**Kick-off: harmonic drive gear reducer for a robot joint**

A maker of collaborative robot arms wants a second source for the strain wave reducer in its elbow joint. It will take 10,000 a year. The joint has no other bearing, so our unit must also carry the arm.

**Ratings**
- Reduction 80:1. 81:1 is also accepted, since their controller is set to the exact number.
- Output torque 63 N m rated, 255 N m momentary.
- Input 3,500 rpm mean, 5,600 rpm top. The motor gives 1.3 N m continuously.
- On the output, each by itself: 9.72 kN along the axis, 6.87 kN across it, 258 N m tilting.
- Backlash at most 30 arc seconds. Life 10,000 hours.

**Fit, fixed by their castings**
- Housing: 110 mm h7 pilot, twelve M4 bolts on a 102 mm circle.
- Output: 85 mm h6 pilot, sixteen M4 bolts on a 77 mm circle.
- Input: a 14 mm motor shaft from behind, with a 5 mm key to DIN 6885, cut to the length we state. Their end washer needs four M4 threads on a 28 mm circle, 45 degrees from the key.
- The shaft runs true to the housing pilot within 0.03 mm. Its bearings can hold 400 N along the axis.
- At most 40 mm long over everything that stands out, and 1.4 kg with grease. They will machine clearances up to 4 mm deep in their adapters.

**Surroundings**
Indoors, in any position, with up to 80 °C at the gear. Their motor flange and output link close the two ends. No grease may escape between the turning and the fixed side. The motor has a brake.

**Cost**
We aim to make it for 150 euros at full volume. Processes and suppliers are open.

## Design

**What the joint asks of 40 mm**

I start with the number of bends. At 3,500 rpm for 10,000 hours the input makes 2.1 billion turns, and an oval wave bends the thin gear twice a turn. That is 4.2 billion bends, so the thin gear must stay under its endurance limit.

The teeth have to fit inside the 77 mm output bolt circle. A wave with two lobes needs a difference of two teeth. I take 160 teeth on the flexspline and 162 on the circular spline, at module 0.4, which puts the flexspline at 64 mm. Module 0.5 would make it 80 mm and run into the bolts. With the flexspline held, the output turns the same way as the input at 162/2 = 81.

For the flexspline I weigh a cup against a hat. A cup's floor has to be bolted inside its own 61 mm bore, so it needs another plate to reach the customer's 102 mm circle. Those bolts also crowd the shaft that comes from behind. A hat turns its floor outward into a flange, which the twelve housing bolts clamp directly. I choose the hat.

Its tube and teeth stand 28.5 mm in front of the diaphragm. Using up the 40 mm would add 4.5 mm of tube, yet the opening at the mouth would only fall from 0.48 to 0.47 mm. I keep the shorter tube and the lower mass.

**The thin hat and its teeth**

The tube is 0.4 mm thick on a 61.3 mm bore. The diaphragm thins from 0.4 mm at the corner to 0.2 mm on a 77 mm circle, then thickens to 0.3 mm at the flange. The waist takes bending away from the corner, where I estimate 190 MPa from the wave, still to be tested. Torque shear at the waist, T/(2πr²t), is about 34 MPa at 63 N m and 140 MPa at 255 N m. Under the teeth the metal is 0.6 mm thick, and over the balls the wave bends it to 206,000 × 0.3 × 3 × 0.4/31² = 77 MPa before the notch effect of the tooth roots.

The flexspline is 42CrMo4, forged, tempered to 36 HRC, turned, hobbed and polished. I count on about 400 MPa of endurance. All cutting is done while it is round, and the bearing springs it oval.

The bent tube opens like a cone: 0.4 mm over the balls becomes 0.48 mm at the mouth and 0.26 mm at the rear of the teeth. Straight teeth would bear on their front ends. The flanks therefore taper by 0.4 degrees both ways from a crown 7.5 mm behind the mouth, and the tips fall by 0.2 mm towards the rear. Over the balls the teeth engage by almost 0.6 mm on the long axis and clear each other by 0.2 mm on the short one.

A double-arc flank would share the load among more teeth, but it needs special hobs. The cost aim decides for a 25 degree involute on the flexspline and straight flanks on the circular spline. Those are broached right through its 13 mm tooth width, with no shoulder in the way. It is 42CrMo4 too, at 30 HRC. Sideways play is 0.003 mm, or about 20 arc seconds at the teeth's radius.

**Getting rollers into a solid ring**

Two 61817 ball bearings side by side are the simple way to carry the arm, but each is 85 × 110 × 13 mm. They would fill the whole pilot, leave no room for bolts and take 26 mm of length. One row of crossed rollers takes all three loads inside a ring 17.5 mm high.

I use 36 rollers of 6 × 5.8 mm on an 85 mm circle, alternately slanted. The load across the axis is the worst: 4 × 6,870/(36 × cos 45°) = 1,080 N on one roller. Over 4.6 mm of flank that gives √(235 × 113,000/(π × 3)), about 1,700 MPa, against some 4,000 MPa that a 60 HRC raceway stands at rest.

A split outer ring would be easy to fill, but its clamping would then set the rollers' play. I keep the ring whole and feed the rollers through an 8.5 mm radial hole. A slanted roller needs 7.9 mm. A plug closes the hole and is pinned in before the raceway is ground, so its groove comes out flush and carries rollers.

Both rings are 100Cr6, forged and tempered to 30 HRC for their threads, with only the raceways and the seal's track hardened. Moulded acetal spacers keep crossing rollers from rubbing. At 360,000 a year a mould pays for itself.

**Cam, shaft and grease**

The rated input torque is 63/81 = 0.78 N m, or 1.1 N m at an assumed 70 % efficiency. The motor has 1.3 N m. A lip seal on the fast input would eat into the 0.2 N m left, so the only lip seal sits at the output, which turns at 43 rpm. It is a bought 84 × 94 × 5 mm nitrile seal, and nitrile suits 80 °C. Two O-rings close the joints at the flange and the circular spline; the filling plug has only its ground fit. There are no cables.

A compensating coupling in the cam would forgive a crooked shaft. The customer's shaft runs true within 0.03 mm, so the cost aim decides for a one-piece C45 cam with a keyway. The flexible bearing is bought complete with balls and cage. The motor's bearings hold the cam along the axis, against an estimated 330 N at momentary torque.

**Building it**

1. The inner ring stands in the outer one, and rollers and spacers go in by turns while the inner ring carries them round.
2. The plug and its dowel follow, then grease and the lip seal.
3. The flexspline comes through from behind until its 90 mm register sits in the outer ring, and four M3 screws hold it.
4. Its mouth is spread slightly oval, the circular spline slides over it until its 68 mm spigot sits in the inner ring, and four sunk M3 screws hold it.
5. The cam, with its bearing pressed on, goes in last and is turned so that both lobes mesh alike.

For service the cam comes out first. Once the flexspline is off too, the dowel can be driven out and the plug drawn by an M2.5 screw. The M3 screws only hold the unit together. At 6 kN a bolt, which class 12.9 allows, and a friction of 0.15, the housing bolts hold 12 × 6,000 × 0.15 × 0.051 = 550 N m, and the output bolts about the same.

**Against the memo**

- Reduction: met, 81.
- Length: met, 35.5 mm over the rear screw heads.
- Mass: met, 1.22 kg with about 35 g of grease.
- Fixed faces: met, with pilots of 110 mm h7 and 85 mm h6, M4 holes twelve on 102 mm and sixteen on 77 mm, a 14 mm keyed bore, and four M4 threads on 28 mm, 45 degrees from the key. The adapters need pockets for four screw heads 3 mm high behind, and a recess of 66 mm by 1.5 mm for the flexspline's mouth. The shaft may reach the cam's front face, 1.5 mm behind the unit's.
- Torque, speeds and life: to be tested. I estimate 620 MPa in the flexspline at 255 N m with full thrust. That is over the 400 MPa of endurance, so the number of such peaks must be asked of the buyer and their fatigue worked out before release.
- Output loads: roller contact is well inside its static limit. Bearing life is to be worked out from the arm's load cycle, still to be asked for, and tested.
- Backlash: about 20 arc seconds by design, to be tested on every unit. The shaft's 0.03 mm, which the rigid cam passes on, has yet to be reckoned in.
- Motor torque and shaft thrust: 1.1 N m and 330 N estimated, both to be tested. Forwards, only its light grip on the cam holds the flexible bearing against that thrust. Its smallest hold must be calculated; if too weak, the cam needs a front stop, which isn't in the model yet.
- Grease: to be tested at 80 °C, also at the plug.
- Volume: the processes suit 10,000 a year; capacity is to be proved.
- Cost: not costed; every piece needs a price against the 150 euros. The involute teeth, one-piece cam and bought bearing serve it.

The flexspline has the least in reserve. A nickel steel such as 40CrNiMoA, shot peened, is my first change if it cracks. Each cam is finished to its measured gears and bearing, so those stay a set, as do ring and plug. The dowel's hole is open to the front, so only its press fit holds it. I accept the sets for the low backlash and the unbroken ring. The dowel isn't settled yet: I must find its smallest push-out force, or close its hole in front.

design.py (build123d, millimetres) builds the pieces and their assembly, and ends with product, the parts list, where each made piece names the folder of its shop programs. Its other words: bodies: what moves as one, the first standing still; joins: how the copies of a body hold; joints: a tree, each at 0 in the pose drawn; couples: gears, screws, belts and cables; order: each copy with the way it comes from, and how far; show: about six seconds of the product at work; hosted: borne by the machine named in part_of; part_of: the larger machine; yearly: how many are made in a year; spec: the ratings, loads, sizes and flows of such a product; lead: screwed in along its way; tolerances: datums, sizes and fits that matter, by piece.

FILE: design.py
"""Strain wave gear unit: open hat type, size 25, ratio 80, with its own crossed roller output bearing.

The host's motor turns the oval cam. Through the flexible ball bearing the cam bends the flexspline's 160 teeth
about 0.6 mm deep into the circular spline's 162 at its long axis, and draws them 0.2 mm clear at its short one.
Each turn of the cam therefore moves the circular spline on by two teeth.
"""
from math import acos, cos, degrees, hypot, pi, radians, sin, sqrt, tan

from build123d import *


# Mounting faces and screws
BODY_D = 110  # size 25 housing pilot, h7
BODY_PCD, BODY_BOLTS = 102, 12
SPLINE_D = 85  # size 25 output pilot, h6
SPLINE_PCD, SPLINE_BOLTS = 77, 16
M4, M4_CLEAR, M4_DRILL = 4, 4.5, 3.3  # ISO 273 medium clearance
M3, M3_CLEAR, M3_DRILL = 3, 3.4, 2.5
SCREWS = 4  # in each of the unit's own two sets, midway between bolt holes
SCREW_HEAD_D, SCREW_HEAD_H, SOCKET, SOCKET_DEPTH = 5.5, 3, 2.5, 1.65  # ISO 4762 M3
SPLINE_SCREW_L, RETAINER_L = 12, 8
THREAD_DEPTH, TAP_DRILL_DEPTH, DRILL_POINT = 7, 8.5, 140
BURR, EDGE, LEAD_IN = 0.15, 0.3, 0.5  # chamfers
PILOT_PLAY = 0.005  # ground pilots, paired by size, centre both gears and seat the filling plug
DRAFT = 1  # on the moulded spacers and cage

# Gearing
MODULE = 0.4
FLEX_TEETH, SPLINE_TEETH = 160, 162
RATIO = SPLINE_TEETH / (SPLINE_TEETH - FLEX_TEETH)  # 81 with the flexspline held; 80, reversing, with the circular spline held
WAVE = MODULE  # the cam bends the flexspline out and in by this much, over the balls
PRESSURE_ANGLE = 25
TOOTH_W = 13
FLEX_ROOT_D, FLEX_TIP_D = 62.5, 64
FLEX_SHIFT = (FLEX_ROOT_D / MODULE - FLEX_TEETH) / 2 + 1.25
SPLINE_TIP_D, SPLINE_ROOT_D = 63.6, 65.2
GAP_FLANK = 23.5  # the circular spline's flank is the envelope of a flexspline tooth on its way in and out
ROOT_ROUND = 0.09  # height of the arc that rounds each root
BACKLASH = 0.003  # 20 arc seconds at the output, set by finishing each cam to its measured gears
# The tube opens like a cone, by 0.48 at its mouth and 0.26 at the teeth's rear end. The flanks taper evenly both ways from a crown:
# the front taper undoes the cone, so that 8 mm of the tooth bear alike, and the rear one joins in at peak torque
CROWN_BACK, TAPER_ANGLE = 7.5, 0.4  # the crown's distance from the mouth
TIP_LAND, TIP_SLOPE_END, TIP_RELIEF = 4, 8, 0.2  # the tips fall by this much between these distances from the mouth

# Flexspline
FLEX_BORE = 61.3
FLANGE_T = 3
FLEX_WALL, FLEX_CORNER, TOOTH_RUNOUT = 0.4, 1.3, 2
WAIST_D, WAIST_T, DIAPHRAGM_RIM_T = 77, 0.2, 0.3  # the waisted diaphragm takes the bending off the corner: 190 MPa at most from the wave
MOUTH_LEAD, MOUTH_LEAD_L = 0.25, 0.4  # with the race's own edge, more than the wave, so that the oval finds its way in
RECESS_D, RECESS_FILLET = 88, 0.8
REGISTER_D, REGISTER_H, REGISTER_DEPTH = 90, 1, 1.2  # centres the flange in the outer ring
DECK = FLANGE_T + REGISTER_H  # front of the diaphragm

# Circular spline
SPLINE_T = 10
COUNTERBORE_D, COUNTERBORE_DEPTH = 6.2, 3.2
SPIGOT_D, SPIGOT_L = 68, TOOTH_W - SPLINE_T

# Crossed roller bearing
OUTER_H, INNER_D = 17.5, 84
NECK_H = 2  # the inner ring stands this far out of the outer one
DIAPHRAGM_GAP = 1
INNER_RISE = REGISTER_H + DIAPHRAGM_GAP
INNER_H = OUTER_H + NECK_H - INNER_RISE
OUTER_BORE, INNER_BORE, PILOT_DEPTH = 86, 66, 4
RACE_D, RACE_Z = 85, 7  # pitch circle, and its height in the outer ring
ROLLERS, ROLLER_D, ROLLER_L = 36, 6, 5.8
ROLLER_PLAY = 0.01  # graded rollers take this up to a light preload
ROLLER_STEP = 360 / ROLLERS
RACE_DEPTH = (ROLLER_D + ROLLER_PLAY) / sqrt(2)  # from the pitch circle to the point of a groove
RELIEF_W, RELIEF_DEPTH = 1, 4.3  # grinding relief and grease channel
SPACER_D, SPACER_L, SPACER_WEB, SPACER_HOLE, SPACER_PLAY = 5.4, 3, 1.33, 1.5, 0.2
# 1.8 mm in the whole train: enough to let the last roller past its spacers' horns, while a spacer needs over 4 to topple
TRAIN_SLACK = ROLLERS * (RACE_D / 2 * sin(radians(ROLLER_STEP)) - ROLLER_D - SPACER_WEB)
SPACER_PCD, SPACER_LEAN = 84.3, 4.5  # where a spacer settles between its two slanting rollers
PLUG_D, PLUG_HEAD_D, PLUG_HEAD_H, PLUG_HEAD_PLAY, PLUG_SUNK = 8.5, 10, 1.5, 0.2, 0.3
PLUG_SEAT = BODY_D / 2 - PLUG_SUNK - PLUG_HEAD_H  # from the axis to the shoulder that the head stops on
PLUG_SLOT_W, PLUG_SLOT_DEPTH, PULLER_D = 1, 0.6, 2.5  # a blade clocks the plug, and an M2.5 screw holds and draws it
PLUG_ANGLE = 360 / BODY_BOLTS  # from a retaining screw, between two bolt holes
PIN_D, PIN_L, PIN_PCD = 3, 16, 100  # ISO 2338 m6 dowel in a through hole, so that it can be driven out
PIN_SEAT = [-0.006, 0]  # K6: the ring's hole is honed under the dowel, which only this fit holds

# Seals
SEAL_D, SEAL_H, SEAL_GRIP = 94, 5, 0.3  # rotary shaft seal 84 x 94 x 5, seat H8, press allowance of DIN 3760
SEAL_CASE, SEAL_BACK, SEAL_NOSE = 1, 1.2, 1
SEAL_LEAD, SEAL_LEAD_ANGLE, SEAT_FILLET = 1.5, 20, 0.5
# distance from the shaft and height: the dust lip, the sealing lip, and the arm that carries them
SEAL_LIPS = [(1.6, 5), (1.3, 4.7), (1.1, 4.2), (0.3, 4.9), (0, 4.7), (0.6, 3.6), (0.7, 2.8), (-0.1, 1.5), (0.5, 0.6), (1.5, 0.6),
             (1.5, 1), (1, 1.3), (1, 1.9), (1.4, 2.3), (1.5, 3.4), (2, 3.8)]
CHANNEL_R, CHANNEL_W, CHANNEL_DEPTH = 45, 1.4, 0.3
BRIDGE_PAIRS, BRIDGE_W, BRIDGE_SPREAD = 12, 1, 3.4
GARTER_R, GARTER_D, GARTER_Z = 43.5, 1, 1.6
CORD, GROOVE_W, GROOVE_DEPTH = 1, 1.5, 0.8  # O-rings, squeezed by a fifth
REAR_RING_D, FRONT_RING_D = 92, 69

# Wave generator
CAM_D, CAM_L = 45.2, 13  # seat of the size 25 flexible bearing, 45.2 x 61.3 x 9
CAM_GRIP = 0.015  # gauged to each bearing within 0.005; light, so that the thin race's swelling leaves the balls some play
SHOULDER_D, SHOULDER_H, COLLAR_D, COLLAR_T, HUB_D = 48, 1.8, 53, 1.2, 36
SHAFT_D, KEY_W, KEY_ACROSS = 14, 5, 16.3  # H7 bore for a servo motor's shaft, DIN 6885 keyway
CAM_PCD, CAM_HOLES, CAM_SINK = 28, 4, 4.8
INNER_RACE_D, INNER_RACE_W = 48.9, 6.4
OUTER_RACE_BORE, OUTER_RACE_W = 58.5, 9
RACE_SUNK, RACE_EDGE = 0.2, 0.2
BALLS, BALL_D = 23, 5.5
BALL_PCD = (INNER_RACE_D + OUTER_RACE_BORE) / 2
TRACK_R, BALL_PLAY = 0.52 * BALL_D, 0.01
CAGE_W, CAGE_ABOVE, DIMPLE_D = 3.2, 1.7, 1
POCKET_D = BALL_D + WAVE + 0.1  # on the oval each ball runs ahead and falls back by half the wave
POCKET_MOUTH = BALL_D - 0.3  # snaps over the ball, and lets the cage fall back by 0.6 at most
CAGE_BELOW = 4.2

# Heights over the floor; the unit stands on the heads of its retaining screws
Z_FLANGE = SCREW_HEAD_H
Z_OUTER = Z_FLANGE + FLANGE_T
Z_INNER = Z_OUTER + INNER_RISE
Z_ROLLERS = Z_OUTER + RACE_Z
Z_SEAL = Z_OUTER + OUTER_H - SEAL_H
Z_SPLINE = Z_INNER + INNER_H
Z_FRONT = Z_SPLINE + SPLINE_T
Z_BALLS = Z_FRONT - RACE_SUNK - OUTER_RACE_W / 2
Z_CAM = Z_BALLS + INNER_RACE_W / 2 - CAM_L
FLEX_L = Z_FRONT - Z_FLANGE

# How the parts stand turned
OUTPUT_TURN, CAM_TURN, CAGE_TURN, SEAL_TURN = 56.25, -7.5, 1, 12
TEETH_ON = 5.5  # whole teeth and a half, so that tooth meets gap on the cam's long axis
HOUSING_TURN = CAM_TURN + ((OUTPUT_TURN - CAM_TURN) * SPLINE_TEETH + TEETH_ON * 360) / FLEX_TEETH
FILL_ANGLE = HOUSING_TURN + PLUG_ANGLE

STANDING = (Align.CENTER, Align.CENTER, Align.MIN)
HANGING = (Align.CENTER, Align.CENTER, Align.MAX)


def polar(r, angle):
    return r * cos(radians(angle)), r * sin(radians(angle))


def oval(d):
    """Half axes of what the cam makes of a circle; the long one lies on X."""
    return d / 2 + WAVE, d / 2 - WAVE


def bolt_circle(pcd, count):
    """Holes for the host's bolts; the unit's own screws lie between them, on the X and Y axes."""
    return PolarLocations(pcd / 2, count, start_angle=180 / count)


def screw_circle(pcd):
    return PolarLocations(pcd / 2, SCREWS)


def half_section(corners):
    """A sketch in the XZ plane from (radius, height) corners."""
    with BuildSketch(Plane.XZ) as sketch:
        with BuildLine():
            Polyline(*corners, close=True)
        make_face()
    return sketch.sketch


def blind_hole(d, depth, core_d=None, core_depth=None):
    """A chamfered hole going down from z = 0 that ends in the drill's point; a tapped one goes on at its core size."""
    core = [(core_d / 2, -depth), (core_d / 2, -core_depth)] if core_d else []
    corners = [(0, 0), (d / 2 + EDGE, 0), (d / 2, -EDGE), (d / 2, -depth), *core]
    r, z = corners[-1]
    with BuildPart() as hole:
        revolve(half_section([*corners, (0, z - r / tan(radians(DRILL_POINT / 2)))]), Axis.Z)
    return hole.part


def raceway(side, land_d, z):
    """Corners of a 90 degree groove, from below upward; side is 1 in the outer ring and -1 in the inner."""
    pitch = RACE_D / 2
    mouth = RACE_DEPTH - abs(land_d / 2 - pitch)
    lower = [(land_d / 2, -mouth), (pitch + side * (RACE_DEPTH - RELIEF_W / 2), -RELIEF_W / 2), (pitch + side * RELIEF_DEPTH, -RELIEF_W / 2)]
    return [(r, z + h) for r, h in lower] + [(r, z - h) for r, h in reversed(lower)]


def make_outer_ring():
    r, bore, seat, floor, register = BODY_D / 2, OUTER_BORE / 2, SEAL_D / 2, OUTER_H - SEAL_H, REGISTER_D / 2
    tapped = blind_hole(M3, THREAD_DEPTH, M3_DRILL, TAP_DRILL_DEPTH)
    plug_seat = Plane(origin=(*polar(PLUG_SEAT, PLUG_ANGLE), RACE_Z), z_dir=(*polar(1, PLUG_ANGLE), 0))
    with BuildPart() as ring:
        revolve(half_section([(register + BURR, 0), (register, BURR), (register, REGISTER_DEPTH), (bore + EDGE, REGISTER_DEPTH),
                              (bore, REGISTER_DEPTH + EDGE), *raceway(1, OUTER_BORE, RACE_Z), (bore, floor), (seat, floor),
                              (seat, OUTER_H - EDGE), (seat + EDGE, OUTER_H), (r - LEAD_IN, OUTER_H), (r, OUTER_H - LEAD_IN),
                              (r, LEAD_IN), (r - LEAD_IN, 0)]), Axis.Z)
        fillet(ring.edges().filter_by(GeomType.CIRCLE).sort_by_distance((seat, 0, floor))[0], SEAT_FILLET)
        with Locations((0, 0, OUTER_H)), bolt_circle(BODY_PCD, BODY_BOLTS):
            CounterSinkHole(M4_CLEAR / 2, M4_CLEAR / 2 + EDGE, counter_sink_angle=90)
        # rear face: threads for the retaining screws and the O-ring's groove
        with screw_circle(BODY_PCD):
            add(tapped, rotation=(180, 0, 0), mode=Mode.SUBTRACT)
        with BuildSketch():
            Circle(REAR_RING_D / 2 + GROOVE_W)
            Circle(REAR_RING_D / 2, mode=Mode.SUBTRACT)
        extrude(amount=GROOVE_DEPTH, mode=Mode.SUBTRACT)
        # filling hole for the rollers with its lead-in and shoulder, and the hole of the pin that crosses it
        with Locations(plug_seat):
            CounterSinkHole(PLUG_D / 2, PLUG_D / 2 + EDGE, depth=r - bore, counter_sink_angle=90)
            Cylinder((PLUG_HEAD_D + PLUG_HEAD_PLAY) / 2, PLUG_HEAD_D, align=STANDING, mode=Mode.SUBTRACT)
        with Locations(Pos(polar(PIN_PCD / 2, PLUG_ANGLE)) * Rot(180, 0, 0)):
            CounterSinkHole(PIN_D / 2, PIN_D / 2 + EDGE, counter_sink_angle=90)
    return ring.part


def make_filling_plug():
    """Lies along X, with its origin at the centre of the raceway. It is ground pinned in its ring, so its groove is flush and carries the rollers."""
    with BuildPart() as plug:
        with BuildSketch(Plane.YZ.offset(PLUG_SEAT)):
            Circle((PLUG_D - PILOT_PLAY) / 2)
        extrude(amount=OUTER_BORE / 2 - PLUG_SEAT)
        with BuildSketch(Plane.YZ.offset(PLUG_SEAT)):
            Circle(PLUG_HEAD_D / 2)
        extrude(amount=PLUG_HEAD_H)
        ends = plug.faces().filter_by(Axis.X).sort_by(Axis.X)
        chamfer(ends[0].edges() + ends[-1].edges(), EDGE)
        revolve(half_section(raceway(1, RACE_D, 0)), Axis.Z, mode=Mode.SUBTRACT)
        with Locations((PIN_PCD / 2, 0, 0)):
            Hole(PIN_D / 2)
        with Locations(Plane.YZ.offset(PLUG_SEAT + PLUG_HEAD_H)):
            Box(2 * PLUG_HEAD_D, PLUG_SLOT_W, PLUG_SLOT_DEPTH, align=HANGING, mode=Mode.SUBTRACT)
            Hole(PULLER_D / 2, PLUG_SEAT + PLUG_HEAD_H - PIN_PCD / 2)
    return plug.part


def make_inner_ring():
    r, bore, pilot = INNER_D / 2, INNER_BORE / 2, SPIGOT_D / 2
    lead = SEAL_LEAD * tan(radians(SEAL_LEAD_ANGLE))
    for_bolt, for_screw = blind_hole(M4, THREAD_DEPTH, M4_DRILL, TAP_DRILL_DEPTH), blind_hole(M3, THREAD_DEPTH, M3_DRILL, TAP_DRILL_DEPTH)
    with BuildPart() as ring:
        revolve(half_section([(r - EDGE, 0), (r, EDGE), *raceway(-1, INNER_D, RACE_Z - INNER_RISE), (r, INNER_H - SEAL_LEAD),
                              (r - lead, INNER_H), (pilot + EDGE, INNER_H), (pilot, INNER_H - EDGE), (pilot, INNER_H - PILOT_DEPTH),
                              (bore, INNER_H - PILOT_DEPTH - (pilot - bore)), (bore, LEAD_IN), (bore + LEAD_IN, 0)]), Axis.Z)
        with Locations((0, 0, INNER_H)):
            with bolt_circle(SPLINE_PCD, SPLINE_BOLTS):
                add(for_bolt, mode=Mode.SUBTRACT)
            with screw_circle(SPLINE_PCD):
                add(for_screw, mode=Mode.SUBTRACT)
    return ring.part


def make_roller():
    with BuildPart() as roller:
        Cylinder(ROLLER_D / 2, ROLLER_L)
        chamfer(roller.edges().filter_by(GeomType.CIRCLE), EDGE)
    return roller.part


def make_spacer():
    """Two hollows at right angles cradle the rollers; the hole holds grease."""
    hollow = ROLLER_D / 2 + SPACER_PLAY
    with BuildPart() as spacer:
        with BuildSketch():
            Circle(SPACER_D / 2)
        extrude(amount=SPACER_L / 2, both=True, taper=DRAFT)
        with Locations((0, 0, SPACER_WEB / 2 + hollow)):
            Cylinder(hollow, 2 * SPACER_D, rotation=(90, 0, 0), mode=Mode.SUBTRACT)
        with Locations((0, 0, -SPACER_WEB / 2 - hollow)):
            Cylinder(hollow, 2 * SPACER_D, rotation=(0, 90, 0), mode=Mode.SUBTRACT)
        Hole(SPACER_HOLE / 2)
    return spacer.part


def flank_relief(back):
    """How far the taper sets each of the flexspline's flanks in, so far back from its mouth."""
    return abs(back - CROWN_BACK) * tan(radians(TAPER_ANGLE))


def flex_half_tooth(r, back):
    """Half the angle, in degrees, of a flexspline tooth at the radius r, so far back from the mouth."""
    alpha, pitch = radians(PRESSURE_ANGLE), MODULE * FLEX_TEETH / 2
    there = acos(pitch * cos(alpha) / r)
    return degrees((pi / 2 + 2 * FLEX_SHIFT * tan(alpha)) / FLEX_TEETH + (tan(alpha) - alpha) - (tan(there) - there) - flank_relief(back) / pitch)


def flex_gap(back):
    """Section of the gap that follows the flexspline's tooth on the X axis, so far back from the mouth."""
    root, pitch = FLEX_ROOT_D / 2, 360 / FLEX_TEETH
    radii = (root + ROOT_ROUND, (FLEX_ROOT_D + FLEX_TIP_D) / 4, FLEX_TIP_D / 2 + BURR)
    near = [polar(r, flex_half_tooth(r, back)) for r in radii]
    far = [polar(r, pitch - flex_half_tooth(r, back)) for r in radii]
    with BuildSketch(Plane.XY.offset(FLEX_L - back)) as gap:
        with BuildLine():
            ThreePointArc(*near)
            Line(near[-1], far[-1])
            ThreePointArc(*far)
            ThreePointArc(far[0], polar(root, pitch / 2), near[0])
        make_face()
    return gap.sketch


def make_flexspline():
    """A hat: toothed mouth, thin tube, waisted diaphragm and flange."""
    # round, as it is cut and as it lies free; in the unit the wave generator springs its mouth oval by WAVE
    r, bore, tube, tip, recess = BODY_D / 2, FLEX_BORE / 2, FLEX_BORE / 2 + FLEX_WALL, FLEX_TIP_D / 2, RECESS_D / 2
    register, foot, band, rim = (REGISTER_D - PILOT_PLAY) / 2, DECK + FLEX_CORNER, FLEX_L - TOOTH_W, DECK - DIAPHRAGM_RIM_T
    sections = [flex_gap(back) for back in (-EDGE, CROWN_BACK, TOOTH_W + TOOTH_RUNOUT)]
    with BuildPart() as gap:
        loft(sections, ruled=True)
    with BuildPart() as flexspline:
        with BuildSketch(Plane.XZ):
            with BuildLine():
                flange = Polyline((recess, rim - RECESS_FILLET), (recess, EDGE), (recess + EDGE, 0), (r - EDGE, 0), (r, EDGE), (r, FLANGE_T - EDGE),
                                  (r - EDGE, FLANGE_T), (register, FLANGE_T), (register, DECK - BURR), (register - BURR, DECK), (tube + FLEX_CORNER, DECK))
                wall = Polyline((tube, foot), (tube, band - TOOTH_RUNOUT), (tip - TIP_RELIEF, band), (tip - TIP_RELIEF, FLEX_L - TIP_SLOPE_END),
                                (tip, FLEX_L - TIP_LAND), (tip, FLEX_L - LEAD_IN), (tip - LEAD_IN, FLEX_L), (bore + MOUTH_LEAD, FLEX_L),
                                (bore, FLEX_L - MOUTH_LEAD_L), (bore, foot))
                RadiusArc(flange @ 1, wall @ 0, FLEX_CORNER)
                corner = RadiusArc(wall @ 1, (tube + FLEX_CORNER, DECK - FLEX_WALL), -FLEX_CORNER - FLEX_WALL)
                waist = ThreePointArc(corner @ 1, (WAIST_D / 2, DECK - WAIST_T), (recess - RECESS_FILLET, rim))
                RadiusArc(waist @ 1, flange @ 0, RECESS_FILLET)
            make_face()
        revolve(axis=Axis.Z)
        with Locations((0, 0, FLANGE_T)):
            with bolt_circle(BODY_PCD, BODY_BOLTS):
                Hole(M4_CLEAR / 2)
            with screw_circle(BODY_PCD):
                Hole(M3_CLEAR / 2)
        with PolarLocations(0, FLEX_TEETH):
            add(gap.part, mode=Mode.SUBTRACT)
    return flexspline.part


def spline_gaps():
    """Each gap of the circular spline as five points: tip, end of the flank, bottom of the round root, and back. A tooth stands on the X axis."""
    tip, root = SPLINE_TIP_D / 2, SPLINE_ROOT_D / 2
    middle = (tip + FLEX_TIP_D / 2 + WAVE) / 2  # of the engaged depth, where the gap is as wide as the tooth over the balls
    half = radians(flex_half_tooth(middle - WAVE, Z_FRONT - Z_BALLS)) * (middle - WAVE) + BACKLASH / 2
    mouth, floor = (degrees((half + (middle - r) * tan(radians(GAP_FLANK))) / r) for r in (tip, root - ROOT_ROUND))
    gap = ((tip, -mouth), (root - ROOT_ROUND, -floor), (root, 0), (root - ROOT_ROUND, floor), (tip, mouth))
    return [[polar(r, (k + 0.5) * 360 / SPLINE_TEETH + angle) for r, angle in gap] for k in range(SPLINE_TEETH)]


def make_circular_spline():
    r, bore, spigot = SPLINE_D / 2, SPLINE_TIP_D / 2 - BURR, (SPIGOT_D - PILOT_PLAY) / 2
    lead = SPLINE_TIP_D / 2 + LEAD_IN - bore  # eases the teeth over the flexspline's
    gaps = spline_gaps()
    with BuildPart() as spline:
        revolve(half_section([(bore, lead - SPIGOT_L), (bore + lead, -SPIGOT_L), (spigot - EDGE, -SPIGOT_L), (spigot, EDGE - SPIGOT_L),
                              (spigot, GROOVE_DEPTH), (spigot + GROOVE_W, GROOVE_DEPTH), (spigot + GROOVE_W, 0), (r - EDGE, 0), (r, EDGE),
                              (r, SPLINE_T - EDGE), (r - EDGE, SPLINE_T), (bore, SPLINE_T)]), Axis.Z)
        with Locations((0, 0, SPLINE_T)):
            with bolt_circle(SPLINE_PCD, SPLINE_BOLTS):
                CounterSinkHole(M4_CLEAR / 2, M4_CLEAR / 2 + BURR, counter_sink_angle=90)
            with screw_circle(SPLINE_PCD):
                CounterBoreHole(M3_CLEAR / 2, COUNTERBORE_D / 2, COUNTERBORE_DEPTH)
                CounterSinkHole(M3_CLEAR / 2, COUNTERBORE_D / 2 + BURR, counter_sink_angle=90)
        with BuildSketch(Plane.XY.offset(SPLINE_T)):
            with BuildLine():
                for gap, following in zip(gaps, [*gaps[1:], gaps[0]]):
                    ThreePointArc(*gap[1:4])
                    Polyline(*gap[3:], *following[:2])
            make_face()
        extrude(amount=-TOOTH_W, mode=Mode.SUBTRACT)
    return spline.part


def make_cam():
    """The shoulder stops the bearing's inner race. The collar stands clear of the cage, and only guards against its jumping off the balls."""
    hub, collar, shoulder, seat = HUB_D / 2, COLLAR_D / 2, SHOULDER_D / 2, CAM_L - INNER_RACE_W
    front, back = seat - SHOULDER_H, seat - SHOULDER_H - COLLAR_T
    with BuildPart() as cam:
        revolve(half_section([(0, 0), (hub - LEAD_IN, 0), (hub, LEAD_IN), (hub, back), (collar - EDGE, back), (collar, back + EDGE),
                              (collar, front - EDGE), (collar - EDGE, front), (shoulder, front), (shoulder, seat), (0, seat)]), Axis.Z)
        with BuildSketch(Plane.XY.offset(seat)):
            Ellipse(*oval(CAM_D + CAM_GRIP))
        extrude(amount=INNER_RACE_W)
        chamfer(cam.faces().sort_by(Axis.Z)[-1].edges(), EDGE)
        with Locations((0, 0, CAM_L)):
            CounterSinkHole(SHAFT_D / 2, SHAFT_D / 2 + EDGE, counter_sink_angle=90)
            with PolarLocations(CAM_PCD / 2, CAM_HOLES, start_angle=180 / CAM_HOLES):
                CounterSinkHole(M4 / 2, CAM_SINK / 2, counter_sink_angle=90)
        with BuildSketch():
            Rectangle(KEY_ACROSS - SHAFT_D / 2, KEY_W, align=(Align.MIN, Align.CENTER))
        extrude(amount=CAM_L, mode=Mode.SUBTRACT)
    return cam.part


def race(outside, inside, width, track_d):
    """A ring of the flexible bearing, as the cam bends it."""
    with BuildPart() as ring:
        with BuildLine() as path:
            EllipticalCenterArc((0, 0), *oval(inside), start_angle=0, arc_size=360)
        with BuildSketch(Plane.XZ) as section:
            with Locations((inside / 2 + WAVE, 0)):
                Rectangle((outside - inside) / 2, width, align=(Align.MIN, Align.CENTER))
            chamfer(section.vertices(), RACE_EDGE)
            with Locations((track_d / 2 + WAVE, 0)):
                Circle(TRACK_R, mode=Mode.SUBTRACT)
        sweep(path=path.line, is_frenet=True)
    return ring.part


def make_inner_race():
    return race(INNER_RACE_D, CAM_D, INNER_RACE_W, BALL_PCD - BALL_D - BALL_PLAY + 2 * TRACK_R)


def make_outer_race():
    return race(FLEX_BORE, OUTER_RACE_BORE, OUTER_RACE_W, BALL_PCD + BALL_D + BALL_PLAY - 2 * TRACK_R)


def make_ball():
    with BuildPart() as ball:
        Sphere(BALL_D / 2)
    return ball.part


def make_cage():
    """The flexible bearing's crown, snapped over the balls from behind; its pockets let the balls follow the wave."""
    throat = sqrt(POCKET_D ** 2 - POCKET_MOUTH ** 2) / 2
    with BuildPart() as pocket:
        with BuildSketch(Plane.YZ):
            Circle(POCKET_D / 2)
            Polygon((0, 0), (POCKET_MOUTH / 2, throat), (BALL_D / 2, CAGE_ABOVE), (-BALL_D / 2, CAGE_ABOVE), (-POCKET_MOUTH / 2, throat), align=None)
        extrude(amount=CAGE_W, both=True)
    with BuildPart() as cage:
        with BuildSketch(Plane.XZ):
            with Locations((BALL_PCD / 2, -CAGE_BELOW)):
                Trapezoid(CAGE_W, CAGE_BELOW + CAGE_ABOVE, 90 - DRAFT, align=(Align.CENTER, Align.MIN))
        revolve(axis=Axis.Z)
        with PolarLocations(BALL_PCD / 2, BALLS):
            add(pocket.part, mode=Mode.SUBTRACT)
        with Locations((0, 0, CAGE_ABOVE + BURR)), PolarLocations(BALL_PCD / 2, BALLS, start_angle=180 / BALLS):
            Sphere(DIMPLE_D / 2, mode=Mode.SUBTRACT)
    return cage.part


def make_lip_seal():
    shaft, case = INNER_D / 2, (SEAL_D + SEAL_GRIP) / 2
    with BuildPart() as seal:
        revolve(half_section([*((shaft + r, z) for r, z in SEAL_LIPS), (case - SEAL_CASE, SEAL_H - SEAL_BACK), (case - SEAL_CASE, 0),
                              (case - LEAD_IN, 0), (case, SEAL_NOSE), (case, SEAL_H - LEAD_IN), (case - LEAD_IN, SEAL_H)]), Axis.Z)
        with BuildSketch(Plane.XY.offset(SEAL_H)):
            Circle(CHANNEL_R + CHANNEL_W / 2)
            Circle(CHANNEL_R - CHANNEL_W / 2, mode=Mode.SUBTRACT)
            for side in (-1, 1):
                with PolarLocations(CHANNEL_R, BRIDGE_PAIRS, start_angle=side * BRIDGE_SPREAD / 2):
                    Rectangle(2 * CHANNEL_W, BRIDGE_W, mode=Mode.SUBTRACT)
        extrude(amount=-CHANNEL_DEPTH, mode=Mode.SUBTRACT)
    return seal.part


def make_garter_spring():
    with BuildPart() as spring:
        Torus(GARTER_R, GARTER_D / 2)
    return spring.part


def make_o_ring(bore):
    with BuildPart() as ring:
        Torus((bore + CORD) / 2, CORD / 2)
    return ring.part


def make_screw(length):
    with BuildPart() as screw:
        Cylinder(SCREW_HEAD_D / 2, SCREW_HEAD_H, align=STANDING)
        Cylinder(M3 / 2, length, align=HANGING)
        ends = screw.faces().sort_by(Axis.Z)
        chamfer(ends[0].edges() + ends[-1].edges(), EDGE)
        with BuildSketch(Plane.XY.offset(SCREW_HEAD_H)):
            RegularPolygon(SOCKET / 2, 6, major_radius=False)
        extrude(amount=-SOCKET_DEPTH, mode=Mode.SUBTRACT)
    return screw.part


def make_plug_pin():
    with BuildPart() as pin:
        Cylinder(PIN_D / 2, PIN_L, align=STANDING)
        chamfer(pin.edges().filter_by(GeomType.CIRCLE), EDGE)
    return pin.part


def turned(angle, z, r=0):
    """A place at the height z, turned about the unit's axis and r out from it."""
    return Rot(0, 0, angle) * Pos(r, 0, z)


def roller_place(k):
    return turned(FILL_ANGLE + k * ROLLER_STEP, Z_ROLLERS, RACE_D / 2) * Rot(0, 45 * (-1) ** k, 0)


def spacer_place(k):
    side = (-1) ** k
    return turned(FILL_ANGLE + (k + 0.5) * ROLLER_STEP, Z_ROLLERS, SPACER_PCD / 2) * Rot(90 + side * SPACER_LEAN, 0, 0) * Rot(0, 0, -side * 45)


def ball_place(k):
    angle = CAGE_TURN + k * 360 / BALLS
    (long, short), (along, across) = oval(BALL_PCD), polar(1, angle - CAM_TURN)
    return turned(angle, Z_BALLS, long * short / hypot(short * along, long * across))


if __name__ == "__main__":
    roller, spacer, ball = make_roller(), make_spacer(), make_ball()
    retainer, spline_screw = make_screw(RETAINER_L), make_screw(SPLINE_SCREW_L)
    assembly = Compound(children=[
        turned(HOUSING_TURN, Z_OUTER) * make_outer_ring(),  # Outer ring-1
        turned(FILL_ANGLE, Z_ROLLERS) * make_filling_plug(),  # Filling plug-1
        turned(FILL_ANGLE, Z_OUTER + (OUTER_H - PIN_L) / 2, PIN_PCD / 2) * make_plug_pin(),  # Plug pin-1
        turned(HOUSING_TURN, Z_FLANGE) * make_flexspline(),  # Flexspline-1
        *[turned(HOUSING_TURN + k * 360 / SCREWS, Z_FLANGE, BODY_PCD / 2) * Rot(180, 0, 0) * retainer for k in range(SCREWS)],  # Retaining screw
        Pos(0, 0, Z_OUTER + GROOVE_DEPTH / 2) * make_o_ring(REAR_RING_D),  # Flange O-ring-1
        turned(SEAL_TURN, Z_SEAL) * make_lip_seal(),  # Lip seal-1
        Pos(0, 0, Z_SEAL + GARTER_Z) * make_garter_spring(),  # Garter spring-1
        *[roller_place(k) * roller for k in range(ROLLERS)],  # Roller
        *[spacer_place(k) * spacer for k in range(ROLLERS)],  # Spacer
        turned(OUTPUT_TURN, Z_INNER) * make_inner_ring(),  # Inner ring-1
        turned(OUTPUT_TURN, Z_SPLINE) * make_circular_spline(),  # Circular spline-1
        Pos(0, 0, Z_SPLINE + GROOVE_DEPTH / 2) * make_o_ring(FRONT_RING_D),  # Spline O-ring-1
        *[turned(OUTPUT_TURN + k * 360 / SCREWS, Z_FRONT - COUNTERBORE_DEPTH, SPLINE_PCD / 2) * spline_screw for k in range(SCREWS)],  # Spline screw
        turned(CAM_TURN, Z_CAM) * make_cam(),  # Cam-1
        turned(CAM_TURN, Z_BALLS) * make_inner_race(),  # Inner race-1
        turned(CAM_TURN, Z_BALLS) * make_outer_race(),  # Outer race-1
        *[ball_place(k) * ball for k in range(BALLS)],  # Ball
        turned(CAGE_TURN, Z_BALLS) * make_cage(),  # Cage-1
    ])

UP, DOWN, FILL_WAY = [0, 0, 1], [0, 0, -1], [*polar(1, FILL_ANGLE), 0]
FLEXIBLE_BEARING = f"flexible ball bearing {CAM_D} x {FLEX_BORE} x {OUTER_RACE_W} for size 25, with polyamide snap cage"
SHAFT_SEAL = f"rotary shaft seal {INNER_D} x {SEAL_D} x {SEAL_H} NBR with dust lip"
BEARING_STEEL = "bearing steel 100Cr6"
RATED_NM, MOMENTARY_NM, EFFICIENCY = 63, 255, 0.7  # size 25 at ratio 80; 3500 rpm mean and 5600 top at the input
AXIAL_N, RADIAL_N, TILTING_NM = 9720, 6870, 258  # on the output bearing, each by itself
BALL_ROLLING_D = BALL_D * (1 - BALL_PLAY / (2 * TRACK_R - BALL_D))  # the thrust takes up the play, and the balls roll 17 degrees up their tracks
BALL_SET_RATIO = (1 - BALL_ROLLING_D / BALL_PCD) / 2
BALL_SPIN_RATIO = -BALL_SET_RATIO * (BALL_PCD + BALL_ROLLING_D) / BALL_ROLLING_D
ROLLER_SET_RATIO = (1 - ROLLER_D / sqrt(2) / RACE_D) / 2
GATHER = degrees(TRAIN_SLACK / RACE_D)  # degrees by which the train closes up, to each side of the filling hole, for the last roller


def copies(name, count):
    return [f"{name}-{k + 1}" for k in range(count)]


def hinge(name, on, moves, at, axis=UP):
    return {"name": name, "type": "hinge", "on": on, "moves": moves, "at": [*at], "axis": [*axis]}


def rolling(follows, drive, ratio, *between):
    return {"follows": follows, "drive": drive, "ratio": ratio, "between": [*between], "friction": True, "planet": True}


def loading():
    """Rollers and spacers come from a feed tube through the filling hole; the inner ring is turned to carry them round, the furthest first."""
    train = {f"{name}-{k + 1}": ((k + half) * ROLLER_STEP + 180) % 360 - 180 for k in range(ROLLERS) for name, half in (("Roller", 0), ("Spacer", 0.5))}
    steps = [{"put": [copy], "from": FILL_WAY, "travel": 20, "turn": {"at": [0, 0, Z_ROLLERS], "axis": UP, "angle": -angle}}
             for copy, angle in sorted(train.items(), key=lambda item: -abs(item[1])) if angle]
    spot = lambda angle: Vector(polar(RACE_D / 2, FILL_ANGLE + angle))
    aside = {copy: [*(spot(angle + GATHER * angle / abs(angle)) - spot(angle))] for copy, angle in train.items() if 0 < abs(angle) < 2 * ROLLER_STEP}
    return [*steps, {"put": ["Roller-1"], "from": FILL_WAY, "travel": 20, "aside": aside}]


def run(turns, seconds):
    """The input goes to so many turns."""
    return {"move": {"input": 360 * turns}, "seconds": seconds, "steady": True}


product = {
    "name": "Strain wave gear unit, hat type, size 25, ratio 80",
    "yearly": 10000,
    "part_of": "robot joint",
    "pieces": {
        "Flexspline": {"folder": "flexspline", "material": "alloy steel 42CrMo4", "finish": "#d4d4d4 bright steel"},
        "Circular spline": {"folder": "circular_spline", "material": "alloy steel 42CrMo4", "finish": "blackened steel"},
        "Cam": {"folder": "cam", "material": "steel C45", "finish": "#d4d4d4 bright steel"},
        # both rings are tempered to 30 HRC for their threads; raceways and seal track are then hardened to 60 HRC
        "Outer ring": {"folder": "outer_ring", "material": BEARING_STEEL, "finish": "blackened steel"},
        "Inner ring": {"folder": "inner_ring", "material": BEARING_STEEL, "finish": "blackened steel"},
        "Filling plug": {"folder": "filling_plug", "material": BEARING_STEEL, "finish": "blackened steel"},
        "Spacer": {"folder": "spacer", "material": "acetal (POM)", "finish": "white plastic"},
        "Inner race": {"bought": FLEXIBLE_BEARING, "material": BEARING_STEEL, "finish": "#d4d4d4 bright steel"},
        "Outer race": {"bought": FLEXIBLE_BEARING, "material": BEARING_STEEL, "finish": "#d4d4d4 bright steel"},
        "Ball": {"bought": FLEXIBLE_BEARING, "material": BEARING_STEEL, "finish": "chrome"},
        "Cage": {"bought": FLEXIBLE_BEARING, "material": "PA6", "finish": "#2b2a29 plastic"},
        "Roller": {"bought": f"cylindrical bearing roller {ROLLER_D} x {ROLLER_L}, hardened and ground", "material": BEARING_STEEL, "finish": "#d4d4d4 bright steel"},
        "Lip seal": {"bought": SHAFT_SEAL, "material": "rubber NBR", "finish": "black rubber"},
        "Garter spring": {"bought": SHAFT_SEAL, "material": "spring steel", "finish": "steel", "grams": 1},
        "Flange O-ring": {"bought": f"ORING {REAR_RING_D}x{CORD}", "material": "rubber NBR"},
        "Spline O-ring": {"bought": f"ORING {FRONT_RING_D}x{CORD}", "material": "rubber NBR"},
        "Plug pin": {"bought": f"ISO2338 {PIN_D}x{PIN_L}", "finish": "blackened steel"},
        "Retaining screw": {"bought": f"ISO4762 M3x{RETAINER_L}", "finish": "blackened steel"},
        "Spline screw": {"bought": f"ISO4762 M3x{SPLINE_SCREW_L}", "finish": "stainless steel"},
    },
    "bodies": {
        "housing": ["Outer ring-1", "Flexspline-1"],
        "wave generator": ["Cam-1", "Inner race-1", "Outer race-1"],
        "ball set": ["Cage-1"],
        **{f"ball {k + 1}": [f"Ball-{k + 1}"] for k in range(BALLS)},
        "output": ["Inner ring-1", "Circular spline-1", "Spline O-ring-1", *copies("Spline screw", SCREWS)],
        "roller set": copies("Spacer", ROLLERS),
        **{f"roller {k + 1}": [f"Roller-{k + 1}"] for k in range(ROLLERS)},
    },
    "joins": [
        ["Plug pin-1", "Outer ring-1", "press"],
        ["Plug pin-1", "Filling plug-1", "press"],
        ["Lip seal-1", "Outer ring-1", "press"],
        ["Inner race-1", "Cam-1", "press"],
    ],
    "tolerances": {
        # the dowel's seats, behind the plug and in front of it
        "Outer ring": {"features": [{"at": [*polar(PIN_PCD / 2, PLUG_ANGLE), z], "size": PIN_SEAT}
                                    for z in ((RACE_Z - PLUG_D / 2) / 2, (RACE_Z + PLUG_D / 2 + OUTER_H) / 2)]},
    },
    "joints": [
        # the wave generator is a sliding fit in the flexspline; the host's motor shaft carries it, against up to 330 N either way along the axis
        {**hinge("input", "housing", "wave generator", (0, 0, Z_BALLS)), "hosted": True},
        hinge("output", "housing", "output", (0, 0, Z_ROLLERS)),
        hinge("balls", "housing", "ball set", (0, 0, Z_BALLS)),
        *[hinge(f"ball {k + 1}", "ball set", f"ball {k + 1}", ball_place(k).position) for k in range(BALLS)],
        hinge("rollers", "housing", "roller set", (0, 0, Z_ROLLERS)),
        *[hinge(f"roller {k + 1}", "roller set", f"roller {k + 1}", roller_place(k).position, roller_place(k).z_axis.direction) for k in range(ROLLERS)],
    ],
    "couples": [
        # the outer race presses the held flexspline's 160 teeth into the circular spline's 162, and carries that mesh round: two teeth a turn
        {"follows": "output", "drive": "input", "ratio": 1 / RATIO, "between": ["Circular spline-1", "Outer race-1"]},
        rolling("balls", "input", BALL_SET_RATIO, "Ball-3", "Inner race-1"),
        *[rolling(f"ball {k + 1}", "input", BALL_SPIN_RATIO, f"Ball-{k + 1}", "Inner race-1") for k in range(BALLS)],
        rolling("rollers", "output", ROLLER_SET_RATIO, "Roller-2", "Outer ring-1"),
        *[rolling(f"roller {k + 1}", "output", -RACE_D / ROLLER_D / 2, f"Roller-{k + 1}", "Inner ring-1") for k in range(ROLLERS)],
    ],
    "order": [
        {"put": ["Outer ring-1"]},
        {"put": ["Inner ring-1"], "from": UP, "travel": 25},
        *loading(),
        {"put": ["Filling plug-1"], "from": FILL_WAY, "travel": 20},
        {"put": ["Plug pin-1"], "from": DOWN, "travel": 20},
        {"put": ["Lip seal-1", "Garter spring-1"], "from": UP, "travel": 15},
        {"put": ["Flange O-ring-1"], "from": DOWN, "travel": 10},
        {"put": ["Flexspline-1"], "from": DOWN, "travel": 40},
        # both sets of screws are tightened crosswise, with thread locker
        {"put": copies("Retaining screw", SCREWS), "from": DOWN, "travel": 15},
        {"group": "spline", "steps": [{"put": ["Circular spline-1"]}, {"put": ["Spline O-ring-1"], "from": DOWN, "travel": 10}]},
        # two fingers spread the free flexspline lightly oval as the teeth slide on; the inner ring is turned until its threads meet the holes
        {"put": ["@spline"], "from": UP, "travel": 20},
        {"put": copies("Spline screw", SCREWS), "from": UP, "travel": 20},
        {"group": "wave generator", "steps": [
            {"put": ["Inner race-1", "Outer race-1", "Cage-1", *copies("Ball", BALLS)]},
            {"put": ["Cam-1"], "from": DOWN, "travel": 20}]},
        # the wave generator goes in last and is turned as it goes, so that both lobes mesh alike
        {"put": ["@wave generator"], "from": UP, "travel": 20, "lead": OUTER_RACE_W, "at": [0, 0, Z_BALLS]},
    ],
    "show": [run(1, 2), run(RATIO / 4, 4)],
    "spec": {
        "size": [BODY_D, BODY_D, Z_FRONT],
        "grams": 1220,  # with some 35 g of grease, which isn't drawn
        "mates": [["Outer ring-1", f"PCD {BODY_PCD}"], ["Circular spline-1", f"PCD {SPLINE_PCD}"], ["Cam-1", f"PCD {CAM_PCD}"]],
        "work": [{"drive": "input", "by": "motor", "out": "output", "travel": 360 / RATIO, "newtons": 1000 * RATED_NM,
                  "rated": round(1000 * RATED_NM / RATIO / EFFICIENCY)}],
        "loads": [{"joint": "output", "newton_metres": MOMENTARY_NM},
                  {"on": "Circular spline-1", "newtons": AXIAL_N, "way": DOWN},
                  {"on": "Inner ring-1", "newtons": RADIAL_N, "way": [1, 0, 0]},
                  {"on": "Inner ring-1", "newtons": round(1000 * TILTING_NM / (SPLINE_PCD / 2)), "way": DOWN, "at": [SPLINE_PCD / 2, 0, Z_SPLINE]}],
    },
}
